Hand-over from the visit to the booth integrator.

He wants a painting robot that a painter steers from another room over the site's 5G network: a wheeled base with a cobot-type arm, a spray gun and a camera on a mast. He fits each one to a single customer's site, with his own tools and software. He takes 20 a year. It is a premium product, but 20 a year must carry any tooling.

- **Size:** no wider than 700 mm, for the booth door. Base and mast park in a bay 1,050 mm deep; the arm may overhang. The platform lift takes 140 kg.
- **Travel:** 1.2 m/s, and along a workpiece in any direction without turning. The floor is up to 3 mm out of flat under the base, and all wheels must keep driving.
- **Energy:** 48 V, 3 hours at 300 W average. His dock has two sprung 5 A contacts on the centre line, 128 and 174 mm above the floor.
- **Arm:** 5 kg at the bare flange, 750 mm out from its upright axis. Tool face to ISO 9409-1-50-4-M6. The foot takes four M8 on a 132 mm circle, as on his calibration stand.
- **Gun:** gravity cup, 600 ml. Air comes from an overhead hose. A stop must also stop the spray.
- **View:** camera at least 1.05 m above the floor, able to turn, rise and tilt. People will push the robot by its mast: allow 100 N at 1 m height.
- **Safety:** people enter the booth. Two-channel stop, category 1 to IEC 60204-1. At full speed it must stand within 0.7 m once somebody steps in, from any side.
- **Surroundings:** indoors, mist of water-based paint, no explosive atmosphere.
- **Service:** battery and electronics must be reachable with arm and mast in place.

---

**What the brief loads**

I plan for 110 kg before ballast: 65 for the chassis, 20.6 for the arm and 24 for body, electronics, mast and tool. I take the arm stretched straight and level with 5 kg; a half-bent wrist reaches a little further and adds a few newton metres. The payload alone puts 5 × 9.81 × 0.917 = 45 N m on the shoulder; with the arm's own weight I estimate 124 N m.

**1. Going sideways inside 700 mm**

Four mecanum wheels of 254 mm, each with its own motor. Steered wheels would also go sideways, but they take eight motors instead of four, and the base must halt while they swing round. Two driven wheels with castors have to turn first.

Each wheel has 12 rollers at 45° between two toothed steel plates. At 100 rpm the base does π × 0.254 × 100/60 = 1.33 m/s. Braking at 0.25 g with the permitted 140 kg needs 140 × 2.45 × 0.127/4 = 10.9 N m a wheel; the gearmotors are rated 14, with a 40 N m peak.

**2. Four wheels on an uneven floor**

A rigid frame would lift one mecanum wheel and pull the base off course. Each drive therefore hangs on a short aluminium swing arm between rubber buffers. The upper buffer sags about 2 mm, which is 2 × 90/153 = 1.18 mm at the wheel. With equal loads a corner may be about 4 × 1.18 = 4.7 mm out of plane before a wheel goes light.

The wheel bearing (30 × 42 × 7) sits in the wheel's middle plane, at the end of a fixed tube, so the weight bypasses the gearbox. The price is an 80 mm overhang from the swing arm's middle. A boss lengthens the bronze bush's press seat to 40 mm. I estimate its grip at 63 N m against 57 in the worst duty, a thin margin, so retaining compound also bonds the bush in. The joint is still to be tested.

**3. Battery low, arm forward, mast behind**

The 48 V, 20 Ah pack lies across a 3 mm steel tub, in the 256 mm between front and rear wheels, and slides out through a side door. The arm stands 205 mm ahead of the middle and the mast 370 mm behind it.

Stretched forward, the arm tips with about 124 N m. Without ballast, the rest of the robot resists with 89.4 × 9.81 × 0.255 = 224 N m, if its mass is centred. A full-speed stop adds about 94 N m (110 × 2.45 × 0.35 m), which would use up nearly all of that. A 100 N push on the mast also brings 124 + 100 = 224 N m. Against both, a 12 kg steel bar of 340 × 90 × 50 mm is screwed behind the tail wall, 0.62 m from the front wheels: 12 × 9.81 × 0.62 = 73 N m more, or 297 against 224. In a stop the bar itself adds only 12 × 2.45 × 0.15 = 4 N m, which makes 222.

**4. Six joints from two modules**

Three large and three small modules share one design: frameless motor, hollow strain wave gear giving 101:1, crossed roller bearing, brake, encoders and driver board. Six large ones would be simpler to stock. But gears and motors alone would add 3.8 kg at 0.82 m or more, about 31 N m, and 124 + 31 exceeds the 150 N m peak.

| | Needed | Given |
|---|---|---|
| Shoulder, full stretch | 124 N m | 67 rated, 150 peak |
| Large motor at 67 N m | 67/101 = 0.66 N m | 1.4 N m |
| Wrist 1, payload alone, 141 mm off axis | 6.9 N m | 10 rated; the wrist's own weight is still to be added |

A sprung pin drops between the six spokes of a star on the rotor. The star slips between bronze washers at 0.25 × 230 × 31/1000 = 1.8 N m, or 180 N m at a large joint, which limits the shock when the pin catches. The joint can sink up to 60°/101 = 0.6° first, just under 10 mm at the flange.

The upper arm is an 86 mm aluminium tube. Its 2.5 mm wall at the glued ends sees 180,000/13,300 = 14 MPa when a brake catches.

**5. Wires through joints that turn ±360°**

Power and CAN run from board to board in four PTFE wires, which lie loose where they pass a joint. They pass a steel tube in each hollow shaft, of 14 mm bore in the large joints and 7 mm in the wrists, with a rounded nylon bush at each mouth. No wire lies outside the arm up to the tool socket. There are no hard stops: only the controller limits the turns.

**6. Seeing over the arm**

The camera stands on a 118 mm mast, on a neck with pan, lift and tilt servos. The mast's core is an aluminium tube 50 × 2; 100 N at 1 m gives 39.8 N m at its foot, or 11 MPa.

**7. Stopping robot and paint together**

Two safety scanners at opposite corners are meant to look all round. Either one, or the button, opens both channels of a safety relay. Motors brake first; 0.6 s later two contactors cut the drives and the brakes set. The trigger is pulled by a 50 N linear actuator against a return spring, which runs it back when current fails. As power may take 0.6 s to drop, the arm controller releases the trigger as soon as the stop signal comes.

**8. Keeping mist out, letting hands in**

Two filtered fans blow in at the tail. The air passes the electronics and leaves at the nose, grille and side vents. Lip seals, gaskets and rubber bands close the arm. Six side skirts are screwed from outside to two rails, so hood, arm and mast stay on for service.

**Making, at 20 a year**

- Tub, walls, bumpers, doors, wheel plates: steel sheet, laser cut, bent where needed, powder coated.
- Lid: 6 mm aluminium, laser cut, drilled and tapped.
- Ballast: steel bar, sawn, drilled, tapped and powder coated.
- Housings, links, shafts: milled or turned. One housing design per size gives 60 a year.
- Hood: ABS, thermoformed on one tool. Skirts, console, mast covers and neck: printed PA12, since injection moulds would not pay.
- Roller tyres: rubber moulded on aluminium cores, 960 a year from one mould.
- Bought: gears, motors, bearings, gearmotors, servos, scanners, cameras, battery, computer, gun.

**Assembly**

1. Weld the tub; screw the ballast to its tail wall; fit swing arms, drives, bumpers and battery; tie its leads while it is open.
2. Lower the lid over the leads. Fit electronics, rails, arm plate and mast plate.
3. Close belly and battery doors; fit the wheels, like hands on each diagonal.
4. Fit console, chin, fascia and hood, then the mast.
5. Join the bench-built modules from the foot outward. Dowels clock each seam and radial screws hold it.
6. Add gun and cup, then skirts and deck panel.

**Check against the brief**

- Width 700: met, 618 over the hub caps.
- Bay 1,050: met, about 915 from charging contacts to lowered neck.
- Mass 140 kg: met by estimate, 110 + 12 of ballast = 122, or 124 with a larger battery; to be weighed wheel by wheel, which also shows whether the mass is centred.
- Speed 1.2 m/s, any direction: met forward, 1.33; sideways to be tested; missed at 45°, where it does 1.33/√2 = 0.94. That takes 128 rpm at the wheels, so a faster gearbox has to be chosen, with the base's speed still capped at 1.33 for the stop.
- Floor 3 mm: 4.7 by calculation with equal loads; to be tested. With arm and 5 kg stretched forward, a rear wheel carries (297 − 124)/(2 × 0.51) = 170 N instead of 299, which leaves 4.7 × 170/299 = 2.7: missed. Softer upper buffers must be worked out.
- 3 h at 300 W: met on a new pack, 960/300 = 3.2 h; missed once it has aged below 900/960 = 94%. It needs 25 Ah (900/1,200 = 75% suffices), or about 1.25 × 6.7 = 8.4 l of the same kind. Room for that between the swing arms' pivots and under the cable bar, with tray, doors and leads to suit, is still to be worked out.
- Dock: met, contacts at 128 and 174.
- 5 kg at 750 mm: reach met, 917. Held at 750 mm with the arm straight but raised, the shoulder carries 124 × 750/917 = 101 N m. The motor bears that, with 101/101 = 1.0 of its 1.4 N m. The gear's 67 N m is a life rating at 2,000 rpm; as an average, gears of this size commonly bear 108, only 7% more than 101. Short holds only, until the gear's maker confirms long ones.
- Tool face: met, four M6 on 50 mm, 31.5 mm recess, 6 mm pin hole. Foot pattern: met, four M8 on 132 mm.
- Gun: met, 600 ml cup and air from overhead.
- Camera 1.05 m: met, 1.17 with the neck lowest and the camera level. Turn, rise and tilt: met, ±90°, 86 mm and 90°.
- Mast push: tipping met by calculation even with the arm stretched forward, 297 N m against 224, if the mass is centred; core met, 11 MPa against a yield of about 240; printed collar, posts and lid to be tested.
- Two-channel stop, category 1: laid out so; to be tested.
- Stop in 0.7 m: braking takes 1.33²/(2 × 2.45) = 0.36 m, and I expect 0.52 with reaction time; to be tested, as is the all-round view.
- Spray stop: to be tested; the controller releases the trigger at the stop signal, and the loss of power 0.6 s later backs it up.
- Mist: to be tested. Solvent paints are excluded.
- Service access: met, the battery through its door; with the skirts off, 428 − 315 = 113 mm is open above the rails, for boxes up to 70 high.
- Steering over 5G: router and aerial are in the model; range, delay and the halt on a lost link are to be tested on site.
- Cost: not costed, nor compared with a complete bought arm. Whether 20 a year carry the hood's tool and the tyre mould is therefore open.

One more need is missed: the stop button is only 432 mm above the floor. It must go up on the mast, above 0.6 m, in a box of its own: its body is 36 mm deep, and the mast's skin stands only 34 mm off the core. How the box takes a blow on the printed covers, and how its lead gets down past the mast's foot, is still to be worked out.

**The stop button is still too low**

The model that follows has neither the button's box on the mast nor the larger battery yet. Both hold up its release, as do the other misses above.

design.py (build123d, millimetres) builds the pieces and their assembly, and ends with product, the parts list, where each made piece names the folder of its shop programs. Its other words: bodies: what moves as one, the first standing still; joins: how the copies of a body hold; joints: a tree, each at 0 in the pose drawn; couples: gears, screws, belts and cables; followers: pushed along until they touch; rolls: how it runs on the floor; springs: their two ends; order: each copy with the way it comes from, and how far; show: about six seconds of the product at work; along: threaded on before the wire is fixed; bends: pressed aside as the other moves; yearly: how many are made in a year; spec: the ratings, loads, sizes and flows of such a product; drives: what moves each axis; tools: tool points with their payload; harnesses: wires and cables with their ends, holds and runs, cut to length; tolerances: datums, sizes and fits that matter, by piece. Part 1 of 5:

FILE: design.py
"""Spray-painting mobile manipulator: mecanum base, six-axis cobot, camera mast. The front faces -y."""
import math
from collections import namedtuple
from functools import cache
from types import SimpleNamespace as Sizes

from build123d import *


# ---------------------------------------------------------------- sizes: fits and fasteners
SLIP, BOND, SNUG, RUN = 0.02, 0.04, 0.015, 0.05  # a side: pilot, glue line, push fit, running fit
SEAT, TIGHT = 0.005, 0.02  # a side: k5 seat under a bearing, press fit
LEAD, EDGE_BREAK = 0.5, 0.3  # chamfers: a lead-in, and a cut edge that a hand meets
CRUSH = 0.1  # a plastic plug's bead stands so far into its seat
STRETCH = 0.025  # a seam band is so much smaller than its seat
GASKET, GASKET_GAP = 1.5, 1  # foam under a cap: free and fitted
WAVE = 1.2
PITCH = {2: 0.4, 2.5: 0.45, 3: 0.5, 4: 0.7, 5: 0.8, 6: 1.0, 8: 1.25}
CLEAR = {2: 2.4, 2.5: 2.9, 3: 3.4, 4: 4.5, 5: 5.5, 6: 6.6, 8: 9.0}
CAP_HEAD = {2: 3.8, 2.5: 4.5, 3: 5.5, 4: 7.0, 5: 8.5, 6: 10.0, 8: 13.0}
WELD_NUT_HOLE = {5: 7, 6: 8}  # for the centring collar of DIN 929
SUNK_HEAD, SUNK = 2.24, 0.2  # ISO 10642 head in diameters, and how far it lies under the face

# ---------------------------------------------------------------- sizes: arm
ARM_Y, ARM_Z = -205, 530
SHOULDER_HEIGHT, UPPER_ARM, FOREARM = 162.5, 425, 392.2
ELBOW_OFFSET, WRIST_1, WRIST_2, WRIST_3 = 131.4, 126.7, 99.7, 99.6
POSE = {"base": -16, "shoulder": 4, "elbow": 89, "wrist 1": 44, "wrist 2": 0, "wrist 3": 0}  # from upright
SEAM_GAP, CAP_SLANT, CAP_WALL, BOARD = 0.5, 17, 2, 1.6
POST_ANGLES = (30, 150, 270)
LEAD_ANGLE, BRAKE_ANGLE = 205, 330

# Joint modules: z is the joint's axis, with the output below and the cap above; the side port lies along +y.
LARGE = Sizes(
    name="Large", r=59, out=62, port=76, port_r=54, blend=6, rim=46, top=76, crown=16, band=10.5, band_t=3.5,
    socket_r=49, socket=13, dowel_at=8, seam_d=4, seam_at=5.6, seam_screw=12, seam_first=22.5, screws=8, screw_d=4,
    recess_r=42.5, web=-64, gear_r=55, race_r=42.5, spline_r=31.5, gear_out=-56, gear_low=-50, gear_top=-30,
    fixed_pcd=102, fixed_count=12, out_pcd=77, out_count=16, fixed_screw=30, out_screw=16, bearing="6805", bearing_size=(25, 37, 7), floor=-20,
    stator_r=42.5, gap_r=26.5, rotor_bore=15, stator_low=-16, stator_top=8, ledge=12, pilot=9, plate_top=20, plate_r=52,
    room_r=55, post_r=48, way_r=27, way_z=14, way_y=46, lead_r=35, shaft_bore=9.5, tube_r=9, tube_bearing=("6703", 17, 23, 4),
    seals={"motor": (25, 32, 4), "output": (22, 28, 4), "seam": (98, 112, 4)}, o_rings={"housing": (88, 1.5), "flange": (66, 1.3)}, circlip=(21, 1.2),
    star_z=22, star_r=26, star_root=19, spring=(0.6, 1.5, 1), spring_force=230, solenoid=(20, 14, 12), pin_r=2, pole_ring_r=17, pole_read_r=13.5, code_r=20,
    board_z=40, board_flat=40, upper_post=18, bus_r=1.5, rated=67, peak=150)
SMALL = Sizes(
    name="Small", r=39, out=48.5, port=51.2, port_r=35, blend=4, rim=30, top=59, crown=13, band=8, band_t=2.5,
    socket_r=31, socket=10, dowel_at=5.5, seam_d=3, seam_at=4.4, seam_screw=10, seam_first=0, screws=6, screw_d=3,
    recess_r=25.5, web=-50, gear_r=35, race_r=25, spline_r=18, gear_out=-45, gear_low=-39, gear_top=-25,
    fixed_pcd=64, fixed_count=8, out_pcd=44, out_count=8, fixed_screw=20, out_screw=10, bearing="6803", bearing_size=(17, 26, 5), floor=-18,
    stator_r=25, gap_r=15.5, rotor_bore=10, stator_low=-15, stator_top=1, ledge=4, pilot=2, plate_top=10, plate_r=34,
    room_r=36, post_r=30, way_r=18, way_z=11, way_y=28, lead_r=20, shaft_bore=5.8, tube_r=5.5, tube_bearing=("6700", 10, 15, 4),
    seals={"motor": (17, 23, 3), "output": (14, 20, 3), "seam": (62, 72, 3)}, o_rings={"housing": (53, 1), "flange": (37.5, 0.6)}, circlip=(13.4, 1),
    star_z=11.5, star_r=16, star_root=12.5, spring=(0.35, 0.85, 0.5), spring_force=65, solenoid=(14, 10, 9), pin_r=1.5, pole_ring_r=14.5, pole_read_r=11.25, code_r=17.5,
    board_z=29, board_flat=27, upper_post=17, bus_r=1, rated=10, peak=28)
ELBOW = Sizes(r=54, out=ELBOW_OFFSET - LARGE.out, port=71, port_r=45, blend=6, band=10.5, band_t=3.5, room_r=44, room_top=20, way_r=34,
              socket_r=40, socket=13, dowel_at=8, seam_d=4, seam_at=5.6, seam_screw=12, seam_first=22.5, screws=8, recess_r=31)
WRIST_NECK = WRIST_1 - WRIST_2
SEAM_DOWEL = (4, 8)  # under each band
CABLE_BUSH = Sizes(wall=0.8, long=6, lip=4, round=2.5)  # in both mouths of each encoder tube
STAR_T, STAR_SPOKES, SPOKE, SHAFT_FLAT, BRAKE_STROKE, SOLENOID_EAR = 2, 6, 4, 0.6, 4, 2
FRICTION_T, FRICTION = 1, 0.25  # bronze washers, dry on the steel star; a module's spring is (thickness, free height, fitted height)
ROTOR_NUT = Sizes(pitch=0.5, run_out=1, thread=2.8, chased=3.2, relief=3.7, register=5.8, step=0.4, high=10, flange=1.5)  # heights above its shoulder
CODE_WHEEL, POLE_RING, READ_GAP, ENCODER_WALL = 0.5, 2, 1.4, 2  # the read head, 0.9 high, stands in READ_GAP
FOOT = Sizes(r=74.5, rim=14, high=SHOULDER_HEIGHT - LARGE.out, bore_r=45, room_r=54, pcd=132, bolt_hole=8.5, scallop_r=8.2, pad=12, dowel=8, dowel_r=64)
UPPER_TUBE_R, FORE_TUBE_R, TUBE_WALL, TUBE_LAP, FLARE, WRIST_COLLAR = 43, 37.5, 3, 25, 15, 4
TUBE_PIN = (4, 6)  # clocks each end in its tube
UPPER_TUBE = UPPER_ARM - 2 * (LARGE.port + FLARE)
FORE_TUBE = FOREARM - ELBOW.port - FLARE - SMALL.port - WRIST_COLLAR
# ISO 9409-1-50-4-M6
TOOL_FLANGE = Sizes(long=WRIST_3 - SMALL.out, r=37.5, face_r=31.5, nose=7, recess_r=15.75, recess=6, pcd=50, pin=6, plate=13, room_r=28, socket_z=34.5)
SENSOR = Sizes(r=27, low=14, top=25, boss_r=15, face=11.5, web=4, pcd=(20, 44), screws=6)  # six-axis force sensor behind the tool flange

# ---------------------------------------------------------------- sizes: wheels and chassis
WHEEL_R, WHEEL_X, WHEEL_Y = 127, 258, 255
ROLLERS, ROLLER_R, ROLLER_SPAN, ROLLER_LONG, CORE_R, AXLE_R = 12, 18, 90, 86, 12, 5
ROLLER_PITCH_R = WHEEL_R - ROLLER_R
PLATE_IN, PLATE_T, TAB, TOOTH_ROOT = 43, 3, 18, 88
ROLLER_BEARING, ROLLER_GAP = (8, 19, 6), 1  # bonded in the core with retaining compound; the axle's shoulders take the roller's thrust
HUB = Sizes(r=40, pilot_r=27, room_r=25, bore=16, pcd=68, inner=-85, outer=49, flange=6, seat=-43, well_r=11)
WHEEL_BEARING, AXLE_TUBE = (30, 42, 7), Sizes(r=24, bore_r=19, flange=7)
KEY = (5, 5, 28)  # DIN 6885
TUB = Sizes(x=195, y=345, floor=80, top=284, t=3, flange=18, screw_x=208, screw_y=(-262, -150, 150, 300))
# The wheel drives go in and out through two openings in the floor
BELLY = Sizes(opening=(338, 80), cover=(356, 120), t=2, screws=[(x, y) for x in (-140, 0, 140) for y in (-50, 50)])
LID_T = 6
LID_TOP = TUB.top + LID_T
SWING = Sizes(x=170, t=16, long=90, r=39, eye_r=19, boss_r=17, boss=24, tail=63, tail_high=28, pcd=62, travel=4)
PIVOT = Sizes(r=8, collar_r=10, bush_r=11, bush=50, play=0.3)
SHIM = (8.4, 24, 1)  # peeled to fill the gap between a cross bar and the coated tub
BUFFER_R, BUFFER, SEAT_BAR = 10, 30, 20
SEAT_Z = WHEEL_R + SWING.tail_high / 2 + BUFFER + SEAT_BAR / 2
GEARMOTOR = Sizes(x=SWING.x - AXLE_TUBE.flange, r=35, long=135, shaft=50, pilot_r=26, pilot=3, box=(56, 26, 66))
BATTERY, TRAY_Z, TRAY_LONG, TRAY_WIDE, BATTERY_EARS = (420, 170, 94), 143, 470, 184, (444, 120)
BATTERY_KEY = Sizes(x=-218, y=24, wide=30)  # the tray's stop enters a notch in the pack's foot; turned round, the pack stops 15 short of its screws
DOOR = Sizes(x=290, y=116, low=128, high=252, t=1.5, roof=77, screw_y=127, screw_z=(198, 250), flange_z=186)  # below flange_z the door has to pass between the wheels
BUMPER = Sizes(y=400, x=168, low=100, high=200, t=2, wing=52, screw_y=332, screw_z=(118, 146), coat=0.15, lip=0)
REAR_BUMPER = Sizes(**{**vars(BUMPER), "y": 462, "x": 140, "wing": 63, "lip": 40})  # it reaches past hood, screen, buttons and scanner; its top flange bears on the tub
BALLAST, BALLAST_Z, BALLAST_SCREWS = (340, 90, 50), 150, (240, 50)  # a steel bar behind the tail wall keeps the robot from tipping forward
CONTACT, CONTACT_Z, CONTACT_SCREW_X = (76, 20, 10), (128, 174), 52
DEPTH_CAMERA, DEPTH_CAMERA_Z = (90, 25, 25), 243
SCANNER = Sizes(wide=60, base=40, high=74, screws=40, lead_z=18)  # it scans 60 above its foot
REAR_SCANNER, SCANNER_LEAD = (-222, 412), (-124, 388, 310)
# A second scanner stands under the chin, in a notch of the opposite corner; a slot in the side wall opens its view along the flank
FRONT_SCANNER, SCANNER_NOTCH = (175, -356), Sizes(x=141, y=-322, z=205, slot_y=-280, slot_z=256, shelf=52)
CABLE_BAR = Sizes(y=-120, z=258, wide=24, first=32, pitch=14, ties=6)  # the front leads are tied to it, over the battery's way

# ---------------------------------------------------------------- sizes: body
WALL, BELT, NOSE, TAIL, PANEL_GAP = 3, 428, -388, 448, 1.5
DECK_Y, DECK_Z, DECK_SLOPE, DECK_END = -200, 524, 5, 290


def deck(y):
    return DECK_Z + (min(y, DECK_END) - DECK_Y) * math.tan(math.radians(DECK_SLOPE))


# Hood sections: y, then (x, z) of the deck's edge, shoulder, flank, ledge and belt line
HOOD = [(NOSE, (170, 502), (212, 492), (246, 454), (253, 442), (258, BELT)),
        (DECK_Y, (165, DECK_Z), (213, 510), (252, 462), (260, 447), (265, BELT)),
        (100, (165, deck(100)), (212, 530), (251, 474), (264, 460), (269, BELT)),
        (135, (190, deck(135)), (236, 538), (262, 477), (272, 466), (275, BELT)),
        (DECK_END, (190, deck(TAIL)), (234, 550), (263, 478), (273, 467), (276, BELT)),
        (TAIL, (190, deck(TAIL)), (234, 550), (263, 478), (273, 467), (276, BELT))]
HOOD_RADII = (70, 36, 14, 12)
# Skirt levels: z, then (x, y) round the left half from the nose to the tail
SKIRT = [(LID_TOP, (40, -384), (120, -375), (186, -352), (198, -300), (198, 130), (198, 285), (135, 365), (112, 388)),
         (350, (44, NOSE - 2), (130, NOSE - 1), (212, NOSE), (236, -300), (241, 130), (240, 300), (138, 395), (114, 430)),
         (400, (44, NOSE - 2), (130, NOSE - 1), (245, NOSE), (254, -300), (263, 130), (262, 355), (140, 406), (115, 444)),
         (BELT, (44, NOSE - 2), (130, NOSE - 1), (257, NOSE), (261, -300), (273, 130), (275, 369), (140, 406), (115, 444))]
SKIRT_SEAMS, CHIN_X, SKIRT_FLANGE = (-300, -126, 132), 184, 5
SKIRT_GROOVES, GROOVE, NOTCH, NOTCH_Z = (-316, 270), (3, 1.5), (9, 28, 3), 408
BUTTRESS, BUTTRESS_Y = [(186, LID_TOP), (214, LID_TOP), (236, 314), (256, 420), (186, 420)], (-350, -320)
# The six skirts are screwed from outside to two rails on the lid, and slide out from under the hood: arm, mast and hood stay on for service
RAIL = Sizes(x=181, wide=10, high=25, ends=(-250, 278), screws=(-200, 10, 220), ties=(225, 120, -10), grip=5)
RAIL_FACE, RAIL_Z = RAIL.x + RAIL.wide / 2, LID_TOP + RAIL.high / 2
SKIRT_SCREWS = {"front": (-235, -165), "middle": (-90, 100), "rear": (165, 255)}
FOOT_SCREWS = {"chin": [(-130, -331), (130, -331)], "console": [(-98, 372), (98, 372)]}
# The console takes the blow on the stop button: ribs box it in, and a shelf is screwed under the mast plate. Its lips carry the rear skirts' edges
CONSOLE = Sizes(x=143, back=400, ribs=(401, 453), rib_x=104, t=5, screws=[(-75, 414), (75, 414)], lip=(17, 7), lip_screw=(11, 525))
TAIL_TRIM = [(117, TAIL + 1), (143, 410, 20), (290, 369), (290, TAIL + 1)]
SCOOP = [(183, 132, 5.5), (196, 104, 10), (230, 103, 40), (260, 108, 5.5), (254, 124, 10), (232, 133, 30)]
VENT_SLOT, VENT_SLOT_X, VENT_SLOT_Y = (3, 18, 1.4), range(202, 243, 8), 118  # their mouths, seen from above
TAIL_LAMP = [(218, 330, 6), (260, 326, 6), (260, 368, 6), (218, 378, 6)]
FLANK_RIB, RIB_PROUD = [(137, 450), (364, 450), (364, 460), (145, 460)], 4
DECK_PANEL = [(150, 10, 30), (162, 60, 60), (162, 448, 36)]  # along the slope from DECK_Y
HATCH, PANEL_T = (260, 250, 20, 0, 62), 2
BULKHEAD_Y, BULKHEAD_WIDE, BULKHEAD_T, HOOD_SCREW_X, PANEL_SCREW_X = (-112, 200), 300, 3, 100, 138
BULKHEAD_WINDOW, WINDOW_Z, CLINCH_HOLE = (240, 125, 20), 378, 5.4
FASCIA_T, FASCIA_LOW, FASCIA_BACK = 5, 353, NOSE + 30
SILL, GRILLE_SLOT, GRILLE_PITCH, GRILLE_Z = (125, 386), (7, 12, 2), 18, 398
FRONT_LAMP, LAMP_ARMS, LAMP_WIDE = (168, 412), ((68, 70), (188, 62), (305, 52)), 15
AERIAL_AT, AERIAL = (110, -268), 105
SCREEN, SCREEN_Z, BEZEL, BUTTON_Z, BUTTON_D = (166, 112), 472, (15, 3), (432, 478), 22
LAMP, TAIL_LAMP_AT = (36, 7), Sizes(y=347, down=40, deep=10)  # down the flank from the shoulder, and under its skin
STAND = Sizes(posts=(300, 130), post_r=12.5, plate=(340, 170), t=15, riser=28, riser_r=78, hole_r=30, pilot=3, dowel=45)
MAST_STAND = Sizes(x=85, y=325, post_r=15, t=10, top=562)
# Bought boxes on the chassis lid: (x, y), (width, length, height)
BOXES = {"Arm controller": ((0, -235), (190, 130, 70)), "Computer": ((-85, -5), (115, 115, 50)), "Router": ((-85, 135), (110, 90, 30)), "Converter": ((0, 272), (110, 56, 26)),
         "Safety relay": ((-64, -141), (100, 45, 70))}
POWER_BOARD, POWER_AT, POWER_HOLES, POWER_SPACER = (110, 170), (68, 60), (100, 160), 15
GROMMETS = [(146, 0), (68, -52), (68, 172)]
TIE_MOUNT = {"Tie mount": (19, 5), "Small tie mount": (12.5, 3.5)}
# Cable tie mounts on the lid: x, y, heading
TIE_MOUNTS = {"scanner": (-112, 275, 285), "arm": (152, 42, 285), "network": (-152, 68, 265)}
# Two fans in the console's foot blow air in; their filter mats lie outside, under covers that snap off. The air passes all boxes
# and leaves by slots at the nose, the grille and the scoops, so that no mist is drawn in
FAN, FAN_X, FILTER = (60, 15, 50), 45, Sizes(frame=3, mat=4, wall=1.2, rebate=1.2, barb=0.5, slot=(25, 5.6, 1), pitch=7)
AIR_SLOT, AIR_SLOT_Y, AIR_SLOT_X = (40, 14, 6), -311, range(-100, 101, 50)
CONTACTOR = Sizes(r=20, high=58, ears=51, poles=18, at=((104, -141), (38, -141)))

# ---------------------------------------------------------------- sizes: mast, head and tool
MAST_Y = 370
MAST = Sizes(r=59, foot_r=74.5, pcd=128, low=596, flare=990, ring=1020, top=1040, top_r=65, core_r=25, core_low=568, core_top=930, clamp_z=(660, 850), clamp_x=34, insert=(88, 378), insert_z=804)
MAST_SEAM = 975  # the covers end where the printer's room does
MAST_SNAP = Sizes(x=30, y=41, z=(635, 780, 920), wide=8, t=1.2, barb=0.5)  # the insert hides the covers' screws, and is prised off to reach them
TURRET = Sizes(r=62, high=61, round=22, cheek=48, hinge=(5, 35))
GLIDE, GLIDE_SEAT = (108, 122, 2), 1.2  # a ring caught in the collar's rim takes the turret's tilt off the pan servo
NECK, NECK_ANGLE, LINK_R, LINK_T, BRIDGE = 120, 24, 17, 9, (70, 88)
NECK_REST, NECK_PAD, PAD_AT = -11, (8, 2), 21  # without current the links settle on two rubber pads
HEAD_ANGLE, HEAD_R, CAMERA_LEAD_X = 129, 19, -29
CAMERA, CAMERA_AT, LENS_BASE = (112, 52, 44), (-60, 68), 63  # CAMERA_AT: from the tilt axis
SERVO = Sizes(wide=28.5, long=46.5, high=34, nose=11.25, horn_r=10.25, horn=2, pcd=16, screws=[(-11, -8), (11, -8), (-11, -32), (11, -32)])
# The gun: x across the tool axis toward the cup, y along the tool axis, z sideways
GUN = Sizes(half=11, grip=(36, 66), barrel=92, head_r=17, cap=145, cup_at=(100, 118), cup_angle=-37, neck=27, pivot=(72, 104), pull=7)
HOLDER = Sizes(base=8, wide=23, long=52, high=50, seat=GUN.half + 0.2, screw_z=19, clamp=8, actuator_z=-38, dowel=6)
# The trigger's slide, in the holder's frame. A sealed ball bushing guides it; the actuator's rod pulls it by a shoulder screw that floats in its hole
SLIDE = Sizes(x=12, t=12, low=119, edge=8, guide=(8, 65), guide_at=(25, 19), bushing=(15, 45), pin=35, shoulder=5, hole=5.6, end_play=0.1)
RETURN_SPRING = Sizes(wire=0.8, outer=9, coils=14, free=58, low=GUN.grip[1] + 15)  # 10 to 14 N: without current it runs the ball screw back; 33 N are left for the trigger


# ---------------------------------------------------------------- features
Drilled = namedtuple("Drilled", "at along d depth thread through sink ream", defaults=(0, False, 0, False))
UP, DOWN, OVER = (0, 0, 1), (0, 0, -1), Rot(180, 0, 0)


def polar(r, angle, z=0.0):
    return (r * math.cos(math.radians(angle)), r * math.sin(math.radians(angle)), z)


def bolt_circle(pcd, count, z=0.0, first=0.0):
    return [polar(pcd / 2, first + 360 * k / count, z) for k in range(count)]


def corners(dx, dy, z=0.0, x=0.0, y=0.0):
    return [(x + i * dx / 2, y + j * dy / 2, z) for i in (-1, 1) for j in (-1, 1)]


def point(frame, p=(0, 0, 0)):
    return [round(v, 4) for v in (frame * Pos(*p)).position]


def way(frame, v=UP):
    return [round(c, 6) for c in (frame * Pos(*v)).position - frame.position]


def through(at, along, d, depth):
    return Drilled(at, along, d, depth, through=True)


def countersunk(at, along, size, depth):
    return Drilled(at, along, CLEAR[size], depth, through=True, sink=round(SUNK_HEAD * size + 2 * SUNK, 2))


def tapped(at, along, size, depth, right_through=False):
    return Drilled(at, along, size, depth, thread=size, through=right_through)


def reamed(at, along, d, depth, right_through=False):
    return Drilled(at, along, d, depth, through=right_through, ream=True)


def moved_holes(frame, holes):
    return [h._replace(at=point(frame, h.at), along=way(frame, h.along)) for h in holes]


def core(hole):
    """Diameter and full depth of the drill for a hole."""
    if hole.thread:
        return round(hole.d - PITCH[hole.d], 2), hole.depth + 2 * PITCH[hole.d]
    return (round(hole.d - 0.16, 1), hole.depth + 1) if hole.ream else (hole.d, hole.depth)


def outline(points, plane=Plane.XY):
    """A sketch through (u, v) corners; (u, v, radius) is a rounded one."""
    with BuildSketch() as sketch:
        with BuildLine():
            Polyline(*[p[:2] for p in points], close=True)
        make_face()
        for p in points:
            if len(p) > 2:
                fillet(sketch.vertices().sort_by_distance((p[0], p[1], 0))[0], p[2])
    face = sketch.sketch.face()
    return plane * (face if face.normal_at().Z > 0 else -face)


def disc(r, at=(0, 0), plane=Plane.XY):
    with BuildSketch(plane) as sketch:
        with Locations(tuple(at[:2])):
            Circle(r)
    return sketch.sketch


def oblong(w, h, r=0, x=0.0, y=0.0):
    """The corners of a rectangle about (x, y)."""
    return [(x + i * w / 2, y + j * h / 2, *([r] if r else [])) for i, j in ((-1, -1), (1, -1), (1, 1), (-1, 1))]


def both_sides(half):
    """A whole outline from its +x half."""
    return [*half, *[(-p[0], *p[1:]) for p in reversed(half) if p[0]]]


def turn(profile, frame=Location(), mode=Mode.ADD):
    """Revolves (r, z) corners about the z axis of a frame."""
    revolve(frame * outline(profile, Plane.XZ), Axis(frame.position, way(frame)), mode=mode)


def ring(inner, outer, low, high):
    return [(inner, low), (outer, low), (outer, high), (inner, high)]


def prism(points, low, high, plane=Plane.XY, mode=Mode.ADD):
    extrude(outline(points, plane.offset(low)), high - low, dir=plane.z_dir, mode=mode)


def peg(r, low, high, at=(0, 0), plane=Plane.XY, mode=Mode.ADD):
    extrude(disc(r, at, plane.offset(low)), high - low, dir=plane.z_dir, mode=mode)


def block(x, y, z, mode=Mode.ADD):
    with Locations((sum(x) / 2, sum(y) / 2, sum(z) / 2)):
        Box(abs(x[1] - x[0]), abs(y[1] - y[0]), abs(z[1] - z[0]), mode=mode)


@cache
def hole_form(hole):
    """What a hole takes away, along +z from its mouth."""
    r, (drill_d, deep) = hole.d / 2, core(hole)
    mouth = [(0, 0), (hole.sink / 2, 0), (r, hole.sink / 2 - r)] if hole.sink else [(0, 0), (r, 0)]
    if hole.through:
        end = [(0, hole.depth)]
    else:
        end = [*([(drill_d / 2, hole.depth), (drill_d / 2, deep)] if deep > hole.depth else []), (0, deep + 0.3 * drill_d)]
    with BuildPart() as form:
        turn([*mouth, (r, hole.depth), *end])
    return form.part


def drill(holes):
    add([Plane(tuple(h.at), z_dir=tuple(h.along)).location * hole_form(h._replace(at=0, along=0)) for h in holes], mode=Mode.SUBTRACT)


# ---------------------------------------------------------------- standard parts
def hexagon(across):
    return [polar(across / math.sqrt(3), 60 * k)[:2] for k in range(6)]


def make_screw(standard, d, length):
    r, tip, cap_r = d / 2, min(0.12 * d, 0.6), CAP_HEAD.get(d, 0) / 2
    head, top = {
        "ISO4762": ([(r, 0), (cap_r, 0), (cap_r, d)], d),
        "TAPPING": ([(r, 0), (0.95 * d, 0), (0.95 * d, 0.48 * d), (0.62 * d, 0.83 * d)], 0.83 * d),
        "ISO7380": ([(r, 0), (0.95 * d, 0), (0.86 * d, 0.22 * d), (0.4 * d, 0.55 * d)], 0.55 * d),
        "ISO10642": ([(r, r - SUNK_HEAD * r), (SUNK_HEAD * r, 0)], 0)}[standard]
    with BuildPart() as screw:
        turn([(0, -length), (r - tip, -length), (r, tip - length), *head, (0, top)])
        prism(hexagon((0.8 if standard == "ISO4762" else 0.62) * d), top - 0.4 * d, top, mode=Mode.SUBTRACT)
    return screw.part


def make_ring(bore, outside, high):
    with BuildPart() as part:
        turn(ring(bore / 2, outside / 2, 0, high))
    return part.part


def race(size):
    """Outside radius of a ball bearing's inner ring."""
    bore, outside, _ = size
    return round(bore / 2 + 0.16 * (outside - bore), 2)


def raceway(size, play=0.0):
    r, high = race(size) + play, size[2]
    return [(r, 0), (r, high / 2 - 1 - play), (r + 0.6, high / 2 - 1 - play), (r + 0.6, high / 2 + 1 + play), (r, high / 2 + 1 + play), (r, high)]


def make_inner_ring(size):
    with BuildPart() as part:
        turn([(size[0] / 2, 0), *raceway(size), (size[0] / 2, size[2])])
    return part.part


def make_outer_ring(size):
    with BuildPart() as part:
        turn([(size[1] / 2, 0), *raceway(size, RUN), (size[1] / 2, size[2])])
    return part.part


def make_lip_seal(bore, outside, high):
    """Its back is z = 0. Lip and rim are drawn free, a little into shaft and seat."""
    r, rim, wall = bore / 2, outside / 2 + RUN, 0.3 * high
    with BuildPart() as part:
        turn([(r + 0.5, 0), (rim, 0), (rim, high), (rim - wall, high), (rim - wall, wall), (r + 1.3, wall), (r + 0.9, 0.75 * high), (r + 0.2, 0.75 * high), (r - 0.15, 0.6 * high)])
    return part.part


def make_o_ring(bore, cord):
    with BuildPart() as part:
        Torus((bore + cord) / 2, cord / 2)
    return part.part


def make_wave_washer(m):
    return make_ring(m.bearing_size[1] - 5, m.bearing_size[1] - 0.4, WAVE)


def make_spacer(length):
    """M3 male-female hexagon spacer."""
    with BuildPart() as spacer:
        prism(hexagon(5), 0, length)
        peg(1.5, -6, 0)
        peg(1.5, length - 7, length, mode=Mode.SUBTRACT)
    return spacer.part


# ---------------------------------------------------------------- arm: seams
# A spigot enters a socket until it stops on a face: on its collar, or, if it has none, on the socket's floor. A dowel in the socket's wall
# clocks it by a notch, and radial screws under a rubber band hold it. A seam's z points out of the socket.
def seam_angles(m):
    return [m.seam_first + 360 * k / m.screws for k in range(m.screws)]


def dowel_hole(m):
    return reamed((0, m.port_r, -m.dowel_at), (0, -1, 0), SEAM_DOWEL[0], m.port_r - m.socket_r + 0.5, True)


def socket_holes(m):
    return [*[countersunk(polar(m.port_r, a, -m.seam_at), polar(-1, a), m.seam_d, m.port_r - m.socket_r + 0.5) for a in seam_angles(m)], dowel_hole(m)]


def spigot_holes(m, bore_r, z=0.0):
    return [tapped(polar(m.socket_r, a, z - m.seam_at), polar(-1, a), m.seam_d, m.socket_r - bore_r + 0.5, True) for a in seam_angles(m)]


def spigot_end(m, z=0.0, collar=True):
    return z - m.socket + (1 if collar else 0)


def spigot(m, end):
    r = m.socket_r - RUN
    return [(r - LEAD, end), (r, end + LEAD)]


def dowel_notch(m, z=0.0):
    """Its half width and its floor."""
    return SEAM_DOWEL[0] / 2 + SNUG, z - m.dowel_at + SEAM_DOWEL[0] / 2 + 0.5


def cut_notch(m, z, end):
    half, floor = dowel_notch(m, z)
    prism(both_sides([(half + LEAD, end), (half, end + LEAD), (half, floor)]), -m.socket_r, 0, Plane.XZ, Mode.SUBTRACT)


def socket(m, z=0.0):
    return [(m.socket_r + LEAD, z), (m.socket_r, z - LEAD), (m.socket_r, z - m.socket)]


def port_frame(m):
    return Pos(0, m.port, 0) * Rot(-90, 0, 0)


def cut_socket(m, frame):
    turn([(0, 0), *socket(m), (0, -m.socket)], frame, Mode.SUBTRACT)


def add_port(part, m):
    """The side port, blended into the barrel."""
    turn(ring(0, m.port_r, -m.port, 0), port_frame(m) * Rot(0, 0, 90))
    saddle = [e for e in part.edges() if e.geom_type != GeomType.LINE and 1 < (e @ 0.4).Y < m.port - 1
              and all(abs(math.hypot((e @ t).X, (e @ t).Z) - m.port_r) < 0.01 for t in (0.2, 0.4, 0.7))]
    fillet(saddle, m.blend)


def band_bore(m):
    return round(2 * m.port_r * (1 - STRETCH)) / 2


def band(m):
    with BuildPart() as part:
        turn(ring(band_bore(m), m.port_r + m.band_t, -m.band, 0))
    return part.part


def make_large_band():
    return band(LARGE)


def make_small_band():
    return band(SMALL)


def make_elbow_band():
    return band(ELBOW)


# ---------------------------------------------------------------- arm: joint modules
def rim_plane(m):
    return Plane(Pos(0, 0, m.rim) * Rot(CAP_SLANT, 0, 0))


def gear_screws(m, z):
    return bolt_circle(m.fixed_pcd, m.fixed_count, z, 180 / m.fixed_count)


def flange_screws(m, z):
    return bolt_circle(m.out_pcd, m.out_count, z, 180 / m.out_count)


def plate_screws(m, z):
    return [polar(m.post_r, a, z) for a in (8, 172, 248)]


def housing_holes(m):
    grip = m.fixed_screw - (m.gear_top - m.gear_low)
    return [*[tapped(p, UP, m.screw_d, grip + 1.5) for p in gear_screws(m, m.gear_top)],
            *[tapped(p, DOWN, 3, 7.5) for p in plate_screws(m, m.ledge)],
            *moved_holes(port_frame(m), socket_holes(m))]


def seal_floor(m):
    """The shaft seal between gear and motor lies under the rotor's lower bearing."""
    return m.floor - m.bearing_size[2] - 0.5 - m.seals["motor"][2]


def housing(m):
    low, seat_r, seat_z = SEAM_GAP - m.out, m.bearing_size[1] / 2, m.floor - m.bearing_size[2]
    seal_r, boss, mouth_r, mouth = m.seals["motor"][1] / 2, seal_floor(m) - 1, m.seals["seam"][1] / 2, low + m.seals["seam"][2]
    with BuildPart() as part:
        turn([(0, low), (m.r - 1, low), (m.r, low + 1), (m.r, m.top), (0, m.top)], Rot(0, 0, -90))
        add_port(part, m)
        split(bisect_by=rim_plane(m), keep=Keep.BOTTOM)
        # seat of the seam's seal, gear room, seats of shaft seal, bearing and stator, and board room
        turn([(0, low), (mouth_r + LEAD, low), (mouth_r, low + LEAD), (mouth_r, mouth), (m.gear_r, mouth), (m.gear_r, m.gear_top),
              (seal_r + 3, m.gear_top), (seal_r + 3, boss), (seal_r - 1.5, boss), (seal_r - 1.5, seal_floor(m)), (seal_r, seal_floor(m)), (seal_r, seat_z),
              (seat_r, seat_z), (seat_r, m.floor - LEAD), (seat_r + LEAD, m.floor), (m.stator_r - 3, m.floor), (m.stator_r - 3, m.stator_low),
              (m.stator_r, m.stator_low), (m.stator_r, m.ledge - LEAD), (m.stator_r + LEAD, m.ledge), (m.room_r, m.ledge), (m.room_r, m.top), (0, m.top)],
             Rot(0, 0, -90), Mode.SUBTRACT)
        cut_socket(m, port_frame(m))
        peg(m.way_r, -m.port, -m.way_y, (0, m.way_z), Plane.XZ, Mode.SUBTRACT)  # cable way
        drill(housing_holes(m))
    return part.part


def make_large_housing():
    return housing(LARGE)


def make_small_housing():
    return housing(SMALL)


def flange_top(m):
    return m.gear_low - 2


def flange_floor(m):
    """The floor of the seal's recess, on which the encoder tube's shoulder stands."""
    return flange_top(m) - m.seals["output"][2]


def flange_end(m, neck=0.0):
    return spigot_end(m, -m.out - neck, collar=bool(neck))


def flange_profile(m, neck=0.0):
    face, pilot_r, bore_r, seal_r = -m.out - neck, m.spline_r - SLIP, m.tube_r - 1, m.seals["output"][1] / 2
    r, top, floor, end = m.socket_r - RUN, flange_top(m), flange_floor(m), flange_end(m, neck)
    sleeve = [(r, face), (m.r - 1.5, face), (m.r - 1, face + 0.5), (m.r - 1, -m.out - m.band), (m.port_r, -m.out - m.band), (m.port_r, -m.out), (r, -m.out)] if neck else []
    return [(bore_r, m.web), (m.recess_r, m.web), (m.recess_r, end), *spigot(m, end), *sleeve, (r, m.gear_out - LEAD), (r - LEAD, m.gear_out),
            (pilot_r, m.gear_out), (pilot_r, top - LEAD), (pilot_r - LEAD, top), (seal_r + LEAD, top), (seal_r, top - LEAD), (seal_r, floor), (bore_r + 0.3, floor), (bore_r, floor - 0.3)]


def flange_holes(m, neck=0.0):
    return [*[through(p, DOWN, CLEAR[m.screw_d], m.gear_out - m.web) for p in flange_screws(m, m.gear_out)], *spigot_holes(m, m.recess_r, -m.out - neck)]


def output_flange(m, neck=0.0):
    with BuildPart() as part:
        turn(flange_profile(m, neck))
        cut_notch(m, -m.out - neck, flange_end(m, neck))
        drill(flange_holes(m, neck))
    return part.part


def make_large_output_flange():
    return output_flange(LARGE)


def make_small_output_flange():
    return output_flange(SMALL)


def make_wrist_neck_flange():
    return output_flange(SMALL, WRIST_NECK)


def hub_bore(m):
    return m.bearing_size[0] / 2 - 0.5


def shaft_end_r(m):
    return m.seals["output"][0] / 2


def nut_z(m):
    """The rotor nut stops on this shoulder, which sets the disc spring's force."""
    return m.star_z + STAR_T + FRICTION_T + m.spring[2]


def shaft_ends(m):
    return flange_floor(m) + 0.5, nut_z(m) + ROTOR_NUT.register


def register_r(m):
    """The shaft's tip centres the rotor nut within 0.015; the thread only draws it down."""
    return shaft_end_r(m) - ROTOR_NUT.step


def shaft_shoulders(m):
    """Those of the wave generator and of the lower friction washer; two flats run outward from each."""
    return m.gear_top - 3, m.star_z - FRICTION_T


def shaft_profile(m):
    """From below: seal track, seats for wave generator, seal and bearing, rotor, bearing and brake clutch, and the nut's thread and register."""
    journal, shoulder, end = m.bearing_size[0] / 2 + SEAT, race(m.bearing_size) - 0.4, shaft_end_r(m)
    seat, rotor, tip, crest = hub_bore(m) - SNUG, m.rotor_bore - BOND, register_r(m) - SEAT, nut_z(m) + ROTOR_NUT.thread
    (low, top), (gear, clutch) = shaft_ends(m), shaft_shoulders(m)
    return [(m.shaft_bore, low), (end - 0.3, low), (end, low + 0.8), (end, m.gear_low), (seat - 0.3, m.gear_low), (seat, m.gear_low + 0.8), (seat, gear), (journal - 0.2, gear),
            (journal, gear + 0.5), (journal, m.floor), (shoulder, m.floor), (shoulder, m.floor + 1.5), (m.rotor_bore + 1.5, m.floor + 1.5),
            (m.rotor_bore + 1.5, m.stator_low + 1), (rotor, m.stator_low + 1), (rotor, m.pilot - 1.5), (shoulder, m.pilot), (journal, m.pilot),
            (journal, clutch - 0.5), (journal - 0.1, clutch), (seat, clutch), (seat, nut_z(m)), (end, nut_z(m)), (end, crest), (tip, crest + 0.3),
            (tip, top - 0.3), (tip - 0.2, top), (m.shaft_bore, top)]


def ground_rounds(m):
    """Radius and ends of the seal tracks, the seats of wave generator and bearings, and the register: plunge-ground in one holding"""
    journal, (low, top), (gear, clutch) = m.bearing_size[0] / 2 + SEAT, shaft_ends(m), shaft_shoulders(m)
    return [(shaft_end_r(m), low, m.gear_low), (hub_bore(m) - SNUG, m.gear_low, gear), (journal, gear, m.floor), (journal, m.pilot, clutch),
            (register_r(m) - SEAT, nut_z(m) + ROTOR_NUT.thread + 0.3, top)]


def circlip_groove(m):
    """DIN 471: radius, lower and upper flank."""
    return m.circlip[0] / 2, m.gear_low - m.circlip[1] - 0.1, m.gear_low


def rotor_shaft(m):
    groove_r, *flanks = circlip_groove(m)
    with BuildPart() as part:
        turn(shaft_profile(m))
        turn(ring(groove_r, m.r, *flanks), mode=Mode.SUBTRACT)
        for side in (-1, 1):
            for span in zip(shaft_ends(m), shaft_shoulders(m)):
                block((-m.r, m.r), (side * (hub_bore(m) - SHAFT_FLAT), side * m.r), span, Mode.SUBTRACT)
    return part.part


def make_large_rotor_shaft():
    return rotor_shaft(LARGE)


def make_small_rotor_shaft():
    return rotor_shaft(SMALL)


def shield_profile(m):
    seat_r, seat_top, pilot_r = m.bearing_size[1] / 2, m.pilot + m.bearing_size[2] + WAVE, m.stator_r - SLIP
    return [(seat_r - 1.5, seat_top), (seat_r, seat_top), (seat_r, m.pilot + LEAD), (seat_r + LEAD, m.pilot), (pilot_r - LEAD, m.pilot), (pilot_r, m.pilot + LEAD),
            (pilot_r, m.ledge), (m.plate_r, m.ledge), (m.plate_r, m.plate_top), (seat_r - 1.5, m.plate_top)]


def solenoid_frame(m):
    return Rot(0, 0, BRAKE_ANGLE) * Pos(m.star_r + 2 + m.solenoid[0] / 2, 0, m.plate_top)


def pin_height(m):
    return m.star_z + STAR_T / 2 - m.plate_top


def solenoid_pocket(m):
    """Its corners and its floor in the end shield."""
    long, wide, high = m.solenoid
    return [(*point(solenoid_frame(m), p[:2])[:2], p[2]) for p in oblong(long + 12, wide + 0.6, 2.2, 4)], m.plate_top + pin_height(m) - high / 2 - 0.2


def solenoid_ears(m, z=0.0):
    return [(0, side * (m.solenoid[1] / 2 + 3), z) for side in (-1, 1)]


def shield_holes(m):
    thick = m.plate_top - m.ledge
    return [*[countersunk(p, DOWN, 3, thick) for p in plate_screws(m, m.plate_top)],
            *[tapped(polar(m.post_r, a, m.plate_top), DOWN, 3, thick, True) for a in POST_ANGLES],
            *moved_holes(solenoid_frame(m), [tapped(p, DOWN, 2.5, m.plate_top - m.pilot, True) for p in solenoid_ears(m)]),
            through(polar(m.lead_r, LEAD_ANGLE, m.plate_top), DOWN, 7, m.plate_top - m.pilot)]


def end_shield(m):
    with BuildPart() as part:
        turn(shield_profile(m))
        prism(*solenoid_pocket(m), m.plate_top, mode=Mode.SUBTRACT)
        drill(shield_holes(m))
    return part.part


def make_large_end_shield():
    return end_shield(LARGE)


def make_small_end_shield():
    return end_shield(SMALL)


def flatted_bore(m, play, flat_play):
    with BuildSketch() as bore:
        Circle(hub_bore(m) + play)
        Rectangle(m.r, 2 * (hub_bore(m) - SHAFT_FLAT + flat_play), mode=Mode.INTERSECT)
    return bore.sketch


def friction_sketch(m):
    with BuildSketch() as sketch:
        Circle(m.star_root)
        add(flatted_bore(m, RUN, 2 * RUN), mode=Mode.SUBTRACT)
    return sketch.sketch


def friction_washer(m):
    with BuildPart() as part:
        extrude(friction_sketch(m), FRICTION_T)
    return part.part


def make_large_friction_washer():
    return friction_washer(LARGE)


def make_small_friction_washer():
    return friction_washer(SMALL)


def spring_radii(m):
    return hub_bore(m) + 0.2, m.star_root - 0.5


def make_disc_spring(m):
    (t, _, high), (inner, outer) = m.spring, spring_radii(m)
    with BuildPart() as part:
        turn([(inner, high - t), (outer - 0.6, 0), (outer, 0), (outer, t), (inner + 0.6, high), (inner, high)])
    return part.part


def slip_torque(m):
    """N m at the rotor, from both faces of the star."""
    return FRICTION * m.spring_force * (hub_bore(m) + m.star_root) / 1000


def nut_pilot_r(m):
    return m.tube_bearing[2] / 2 + 5


def rotor_nut_profile(m, thread_r):
    """It loads the clutch, carries the code wheel and holds the encoder tube's bearing. Both seats and the register are turned in one chucking."""
    n, seat_r, floor, deck_z = ROTOR_NUT, m.tube_bearing[2] / 2, ROTOR_NUT.register, ROTOR_NUT.high - CODE_WHEEL
    return [(thread_r, n.run_out), (shaft_end_r(m) + 0.2, n.run_out), (shaft_end_r(m) + 0.2, 0), (m.star_root, 0), (m.star_root, deck_z - n.flange), (m.code_r + 2, deck_z - n.flange), (m.code_r + 2, deck_z),
            (nut_pilot_r(m), deck_z), (nut_pilot_r(m), n.high), (seat_r + 0.3, n.high), (seat_r, n.high - 0.3), (seat_r, floor),
            (register_r(m), floor), (register_r(m), n.relief + n.step), (thread_r, n.relief + shaft_end_r(m) - thread_r)]


def spanner_holes(m):
    return [Drilled(p, DOWN, 2, 2.5) for p in bolt_circle(2 * nut_pilot_r(m) - 5, 2, ROTOR_NUT.high)]


def rotor_nut(m):
    with BuildPart() as part:
        turn(rotor_nut_profile(m, shaft_end_r(m)))
        drill(spanner_holes(m))
    return part.part


def make_large_rotor_nut():
    return rotor_nut(LARGE)


def make_small_rotor_nut():
    return rotor_nut(SMALL)


def star_sketch(m):
    """Its bore is round: when the pin catches it, it slips between the friction washers until the joint has stopped."""
    with BuildSketch() as sketch:
        Circle(m.star_root)
        with PolarLocations(m.star_r / 2, STAR_SPOKES):
            RectangleRounded(m.star_r, SPOKE, 1)
        fillet([v for v in sketch.vertices() if abs(math.hypot(v.X, v.Y) - m.star_root) < 0.01], 1)
        Circle(hub_bore(m) + 0.1, mode=Mode.SUBTRACT)
    return sketch.sketch


def brake_star(m):
    with BuildPart() as part:
        extrude(star_sketch(m), STAR_T)
    return part.part


def make_large_brake_star():
    return brake_star(LARGE)


def make_small_brake_star():
    return brake_star(SMALL)


def tube_bearing_z(m):
    return nut_z(m) + ROTOR_NUT.high - m.tube_bearing[3]


def encoder_tube_profile(m):
    """From below: press seat in the output flange, seats for the bearing and the pole ring. Both mouths are chamfered for the cable bushes."""
    bore, end, journal = m.tube_r - ENCODER_WALL, m.tube_r - 1, m.tube_bearing[1] / 2 + SEAT
    low, high, top = tube_bearing_z(m), nut_z(m) + ROTOR_NUT.high, m.board_z - READ_GAP
    return [(bore, m.web + 0.8), (bore + 0.4, m.web), (end - 0.2, m.web), (end + TIGHT, m.web + 0.6), (end + TIGHT, flange_floor(m)), (m.tube_r, flange_floor(m)), (m.tube_r, low), (journal, low),
            (journal, high - 0.4), (journal - 0.1, high), (end - SNUG, high), (end - SNUG, top - 0.4), (end - 0.2, top), (bore + 0.4, top), (bore, top - 0.8)]


def encoder_tube(m):
    """Brings the output's angle back to the board, and keeps the cables off the rotor."""
    with BuildPart() as part:
        turn(encoder_tube_profile(m))
    return part.part


def make_large_encoder_tube():
    return encoder_tube(LARGE)


def make_small_encoder_tube():
    return encoder_tube(SMALL)


def make_cable_bush(m):
    """Its shoulder is z = 0. The wires touch only its rounded mouth."""
    b, seat = CABLE_BUSH, m.tube_r - ENCODER_WALL
    with BuildPart() as part:
        turn([(seat - b.wall, 1 - b.long), (seat - 0.5, -b.long), (seat - 0.2, -b.long), (seat + TIGHT, 1 - b.long), (seat + TIGHT, 0), (m.tube_r, 0), (m.tube_r, b.lip), (seat - b.wall, b.lip, b.round)])
    return part.part


def joint_board(m):
    with BuildPart() as part:
        with BuildSketch():
            Circle(m.plate_r)
            with Locations((0, m.board_flat + m.r / 2)):
                Rectangle(2 * m.r, m.r, mode=Mode.SUBTRACT)
            Circle(m.tube_r + 1, mode=Mode.SUBTRACT)
            for angle in (LEAD_ANGLE, BRAKE_ANGLE):
                with Locations(polar(m.plate_r, angle)):
                    SlotOverall(m.plate_r / 2 - 3, 8, rotation=angle, mode=Mode.SUBTRACT)
            with Locations(*[polar(m.post_r, a) for a in POST_ANGLES]):
                Circle(1.6, mode=Mode.SUBTRACT)
        extrude(amount=BOARD)
    return part.part


def make_large_joint_board():
    return joint_board(LARGE)


def make_small_joint_board():
    return joint_board(SMALL)


def cap_seat(m):
    return m.board_z + BOARD + m.upper_post


def cap(m):
    inner, seat = m.r - CAP_WALL, cap_seat(m)
    skin = [(0, 0), (m.r, 0), (m.r, m.top, m.crown), (0, m.top)]
    with BuildPart() as room:
        turn([(0, 0), (inner, 0), (inner, m.top - CAP_WALL, m.crown - CAP_WALL), (0, m.top - CAP_WALL)])
        for angle in POST_ANGLES:
            peg(4.5, seat, m.top, polar(m.post_r, angle), mode=Mode.SUBTRACT)
    with BuildPart() as part:
        turn(skin)
        add(room.part, mode=Mode.SUBTRACT)
        split(bisect_by=rim_plane(m).offset(GASKET_GAP), keep=Keep.TOP)
        for angle in POST_ANGLES:
            peg(3.1, seat + 3, m.top, polar(m.post_r, angle), mode=Mode.SUBTRACT)
        drill([through(polar(m.post_r, a, seat), UP, CLEAR[3], 3) for a in POST_ANGLES])
    return part.part


def make_large_cap():
    return cap(LARGE)


def make_small_cap():
    return cap(SMALL)


def gasket_sketch(m):
    slant = math.cos(math.radians(CAP_SLANT))
    with BuildSketch() as sketch:
        Ellipse(m.r, m.r / slant)
        Ellipse(m.room_r, m.room_r / slant, mode=Mode.SUBTRACT)
    return sketch.sketch


def make_large_cap_gasket():
    with BuildPart() as part:
        extrude(gasket_sketch(LARGE), GASKET)
    return part.part


def make_small_cap_gasket():
    with BuildPart() as part:
        extrude(gasket_sketch(SMALL), GASKET)
    return part.part


def o_ring_groove(size, face, into):
    """The gear unit's own groove, which squeezes the ring by a fifth."""
    bore, cord = size
    turn(ring(bore / 2 - 0.2 * cord, bore / 2 + 1.2 * cord, face, face + into * 0.8 * cord), mode=Mode.SUBTRACT)


def make_flexspline(m):
    """The gear unit's fixed part: hat flexspline on the outer ring of its crossed roller bearing."""
    cup = m.spline_r - 0.5
    with BuildPart() as part:
        turn([(cup, m.gear_low), (m.spline_r - RUN, m.gear_low), (m.spline_r - RUN, m.gear_top - 1), (m.race_r + RUN, m.gear_top - 1), (m.race_r + RUN, m.gear_low),
              (m.gear_r - SLIP, m.gear_low), (m.gear_r - SLIP, m.gear_top), (cup, m.gear_top)])
        o_ring_groove(m.o_rings["housing"], m.gear_top, -1)
        drill([through(p, UP, CLEAR[m.screw_d], m.gear_top - m.gear_low) for p in gear_screws(m, m.gear_low)])
    return part.part


def spline_holes(m):
    return [tapped(p, UP, m.screw_d, 2.5 * m.screw_d, True) for p in flange_screws(m, m.gear_out)]


def make_circular_spline(m):
    """The gear unit's output: circular spline and inner ring of the crossed roller bearing."""
    with BuildPart() as part:
        turn(ring(m.spline_r, m.race_r, m.gear_out, m.gear_top - 1 - RUN))
        o_ring_groove(m.o_rings["flange"], m.gear_out, 1)
        drill(spline_holes(m))
    return part.part


def make_wave_generator(m):
    hub, cam, top = hub_bore(m) + 4, m.spline_r - 0.5 - RUN, shaft_shoulders(m)[0]
    with BuildPart() as part:
        turn([(0, m.gear_low), (cam, m.gear_low), (cam, m.gear_low + 7), (hub, m.gear_low + 7), (hub, top), (0, top)])
        extrude(flatted_bore(m, 0, RUN), m.gear_low, mode=Mode.SUBTRACT)
    return part.part


def make_circlip(m):
    groove, t = m.circlip
    with BuildPart() as part:
        turn(ring(groove / 2, 0.63 * groove, 0, t))
        block((0, groove), (-1, 1), (0, t), Mode.SUBTRACT)
    return part.part


def make_stator(m):
    with BuildPart() as part:
        turn(ring(m.gap_r, m.stator_r - BOND, m.stator_low, m.stator_top))
    return part.part


def make_rotor(m):
    with BuildPart() as part:
        turn(ring(m.rotor_bore, m.gap_r - 0.5, m.stator_low + 1, m.stator_top - 1))
    return part.part


def make_motor_encoder_ring(m):
    """An optical code wheel: the pole ring is the only magnet under the board."""
    return make_ring(2 * (nut_pilot_r(m) + SLIP), 2 * (m.code_r + 2), CODE_WHEEL)


def make_output_encoder_ring(m):
    bore, low, top = m.tube_r - 1, nut_z(m) + ROTOR_NUT.high, m.board_z - READ_GAP
    with BuildPart() as part:
        turn([(bore, low), (bore + 1.2, low), (bore + 1.2, top - POLE_RING), (m.pole_ring_r, top - POLE_RING), (m.pole_ring_r, top), (bore, top)])
    return part.part

def make_brake_solenoid(m):
    """Drawn energised: without current its spring sends the pin 4 mm in, between the star's spokes."""
    (long, wide, high), z = m.solenoid, pin_height(m)
    with BuildPart() as part:
        prism(oblong(long, wide), z - high / 2, z + high / 2)
        prism(oblong(6, wide + 11, 2), 0, SOLENOID_EAR)
        peg(m.pin_r + RUN, -long / 2, long / 2 - 2, (0, z), Plane.YZ, Mode.SUBTRACT)
        drill([through(p, UP, CLEAR[2.5], SOLENOID_EAR) for p in solenoid_ears(m)])
    return part.part


def make_brake_pin(m):
    long = m.solenoid[0]
    with BuildPart() as part:
        peg(m.pin_r, -long / 2 - 1.2, long / 2 - 2, (0, pin_height(m)), Plane.YZ)
    return part.part


# ---------------------------------------------------------------- arm: links
def foot_profile():
    m, waist = LARGE, FOOT.high - LARGE.band
    return [(FOOT.bore_r, waist - 8), (FOOT.room_r, waist - 16), (FOOT.room_r, 0), (FOOT.r - LEAD, 0), (FOOT.r, LEAD), (FOOT.r, FOOT.rim), (m.r + 1, waist - 8), (m.port_r + 3.5, waist - 3.5), (m.port_r, waist),
            (m.port_r, FOOT.high), *socket(m, FOOT.high), (FOOT.bore_r, FOOT.high - m.socket)]


def foot_holes():
    return [*[through(p, UP, FOOT.bolt_hole, FOOT.pad) for p in bolt_circle(FOOT.pcd, 4, 0, 45)], *moved_holes(Pos(0, 0, FOOT.high), socket_holes(LARGE)),
            reamed((0, FOOT.dowel_r, 0), UP, FOOT.dowel + 2 * SNUG, 10)]


def scallop_sketch(angle):
    """The pocket over a foot bolt, which widens outward."""
    with BuildSketch() as sketch:
        add(Rot(0, 0, angle) * outline([(FOOT.pcd / 2 - 18, 0, FOOT.scallop_r), (FOOT.pcd / 2 + 27, -21), (FOOT.pcd / 2 + 27, 21)]))
    return sketch.sketch


def make_arm_foot():
    with BuildPart() as part:
        turn(foot_profile())
        for angle in range(45, 360, 90):
            extrude(Pos(0, 0, FOOT.pad) * scallop_sketch(angle), FOOT.high, dir=UP, mode=Mode.SUBTRACT)
        drill(foot_holes())
    return part.part


def tube_seat(r):
    return r - TUBE_WALL + 0.5


def tube_profile(r, length):
    seat, bore, lap = tube_seat(r), r - TUBE_WALL, TUBE_LAP + 1
    return [(bore, lap + 1), (seat, lap), (seat, LEAD), (seat + LEAD, 0), (r, 0), (r, length), (seat + LEAD, length), (seat, length - LEAD), (seat, length - lap), (bore, length - lap - 1)]


def tube_holes(r, length):
    return [reamed((0, r, z), (0, -1, 0), TUBE_PIN[0], TUBE_WALL, True) for z in (TUBE_LAP / 2, length - TUBE_LAP / 2)]


def arm_tube(r, length):
    with BuildPart() as part:
        turn(tube_profile(r, length))
        drill(tube_holes(r, length))
    return part.part


def make_upper_arm_tube():
    return arm_tube(UPPER_TUBE_R, UPPER_TUBE)


def make_forearm_tube():
    return arm_tube(FORE_TUBE_R, FORE_TUBE)


def tube_end_bore(m, tube_r):
    return min(m.recess_r, tube_r - 6)


def tube_end_profile(m, tube_r, long):
    bore, lap, collar = tube_end_bore(m, tube_r), tube_seat(tube_r) - RUN, m.port_r + m.band_t
    flare = [(collar, 3), (tube_r + 3, long - 5)] if collar > tube_r else []
    return [(bore, spigot_end(m) + 1), (bore + 1, spigot_end(m)), *spigot(m, spigot_end(m)), (m.socket_r - RUN, 0), (collar, 0), *flare, (tube_r, long), (lap, long),
            (lap, long + TUBE_LAP - LEAD), (lap - LEAD, long + TUBE_LAP), (bore + 1, long + TUBE_LAP), (bore, long + TUBE_LAP - 1)]


def tube_end_holes(m, tube_r, long):
    bore, lap = tube_end_bore(m, tube_r), tube_seat(tube_r)
    return [*spigot_holes(m, bore), reamed((0, lap, long + TUBE_LAP / 2), (0, -1, 0), TUBE_PIN[0], lap - bore + 0.5, True)]


def tube_end(m, tube_r, long):
    with BuildPart() as part:
        turn(tube_end_profile(m, tube_r, long))
        cut_notch(m, 0, spigot_end(m))
        drill(tube_end_holes(m, tube_r, long))
    return part.part


def make_upper_tube_end():
    return tube_end(LARGE, UPPER_TUBE_R, FLARE)


def make_elbow_tube_end():
    return tube_end(ELBOW, FORE_TUBE_R, FLARE)


def make_wrist_tube_end():
    return tube_end(SMALL, FORE_TUBE_R, WRIST_COLLAR)


ELBOW_SOCKET = Pos(0, 0, -ELBOW.out) * Rot(180, 0, 0)


def elbow_holes():
    return [*moved_holes(ELBOW_SOCKET, socket_holes(LARGE)), *moved_holes(port_frame(ELBOW), socket_holes(ELBOW))]


def make_elbow_bend():
    m = ELBOW
    with BuildPart() as part:
        with BuildSketch(Plane.YZ):
            with BuildLine():
                Polyline((0, m.r), (0, -m.out), (-m.r, -m.out), (-m.r, 0))
                RadiusArc((-m.r, 0), (0, m.r), m.r)
            make_face()
        revolve(axis=Axis.Z)
        add_port(part, m)
        cut_socket(LARGE, ELBOW_SOCKET)
        cut_socket(m, port_frame(m))
        peg(m.room_r, -m.out, m.room_top, mode=Mode.SUBTRACT)
        peg(m.way_r, -m.port, -m.room_r / 2, plane=Plane.XZ, mode=Mode.SUBTRACT)
        drill(elbow_holes())
    return part.part


def tool_flange_profile():
    """The tool's face is z = 0. The flange touches nothing of the arm but the force sensor."""
    t, s = TOOL_FLANGE, SENSOR
    return [(0, t.recess), (t.recess_r, t.recess), (t.recess_r, LEAD), (t.recess_r + LEAD, 0), (t.face_r - LEAD, 0), (t.face_r, LEAD), (t.face_r, t.nose), (t.r, t.plate - 1),
            (t.r, t.plate), (s.boss_r + 0.3, t.plate), (s.boss_r, t.plate - 0.3), (s.boss_r, s.face), (0, s.face)]


def sensor_screws(k, z):
    return bolt_circle(SENSOR.pcd[k], SENSOR.screws, z)


def tool_flange_holes():
    t = TOOL_FLANGE
    return [*[tapped(p, UP, 6, t.plate, True) for p in bolt_circle(t.pcd, 4, 0, 45)], reamed((0, t.pcd / 2, 0), UP, t.pin, 7),
            *[countersunk(p, UP, 4, SENSOR.face - t.recess) for p in sensor_screws(0, t.recess)]]


def make_tool_flange():
    with BuildPart() as part:
        turn(tool_flange_profile())
        drill(tool_flange_holes())
    return part.part


def sensor_housing_profile():
    t, s, m, low = TOOL_FLANGE, SENSOR, SMALL, TOOL_FLANGE.plate + SEAM_GAP
    return [(s.boss_r, s.top + 0.3), (s.boss_r + 0.3, s.top), (t.r - 3, s.top), (t.r - 3, low), (t.r, low), (t.r, t.long - m.band - 2.5), (m.port_r, t.long - m.band), (m.port_r, t.long),
            *socket(m, t.long), (t.room_r, t.long - m.socket), (t.room_r, s.top + s.web), (s.boss_r, s.top + s.web)]


def sensor_housing_holes():
    t, s = TOOL_FLANGE, SENSOR
    return [*[countersunk(p, DOWN, 4, s.web) for p in sensor_screws(1, s.top + s.web)],
            through((0, t.r, t.socket_z), (0, -1, 0), 8, t.r - t.room_r + 1), *moved_holes(Pos(0, 0, t.long), socket_holes(SMALL))]


def make_sensor_housing():
    with BuildPart() as part:
        turn(sensor_housing_profile())
        drill(sensor_housing_holes())
    return part.part


SENSOR_HOLES = [*[tapped(p, UP, 4, 9, True) for p in sensor_screws(0, SENSOR.face)], *[tapped(p, DOWN, 4, 9.5, True) for p in sensor_screws(1, SENSOR.top)]]


def make_force_sensor():
    s = SENSOR
    with BuildPart() as part:
        peg(s.r, s.low, s.top)
        peg(s.boss_r - SLIP, s.face, s.top + 2)
        drill(SENSOR_HOLES)
    return part.part


# ---------------------------------------------------------------- folded sheet
# A flap leaves its parent (0 is the base) at the start of a bend, toward its own +y. A cut is (x, y, d) or a list of corners.
Flap = namedtuple("Flap", "parent at heading width angle points cuts", defaults=((),))
Sheet = namedtuple("Sheet", "t points cuts flaps", defaults=((), ()))


def leg(width, long, r=0):
    return [(-width / 2, 0), (width / 2, 0), *oblong(width, long, r, 0, long / 2)[2:]]


def pierced(points, cuts):
    with BuildSketch() as sketch:
        add(outline(points))
        for cut in cuts:
            add(outline(cut) if isinstance(cut, list) else disc(cut[2] / 2, cut), mode=Mode.SUBTRACT)
    return sketch.sketch
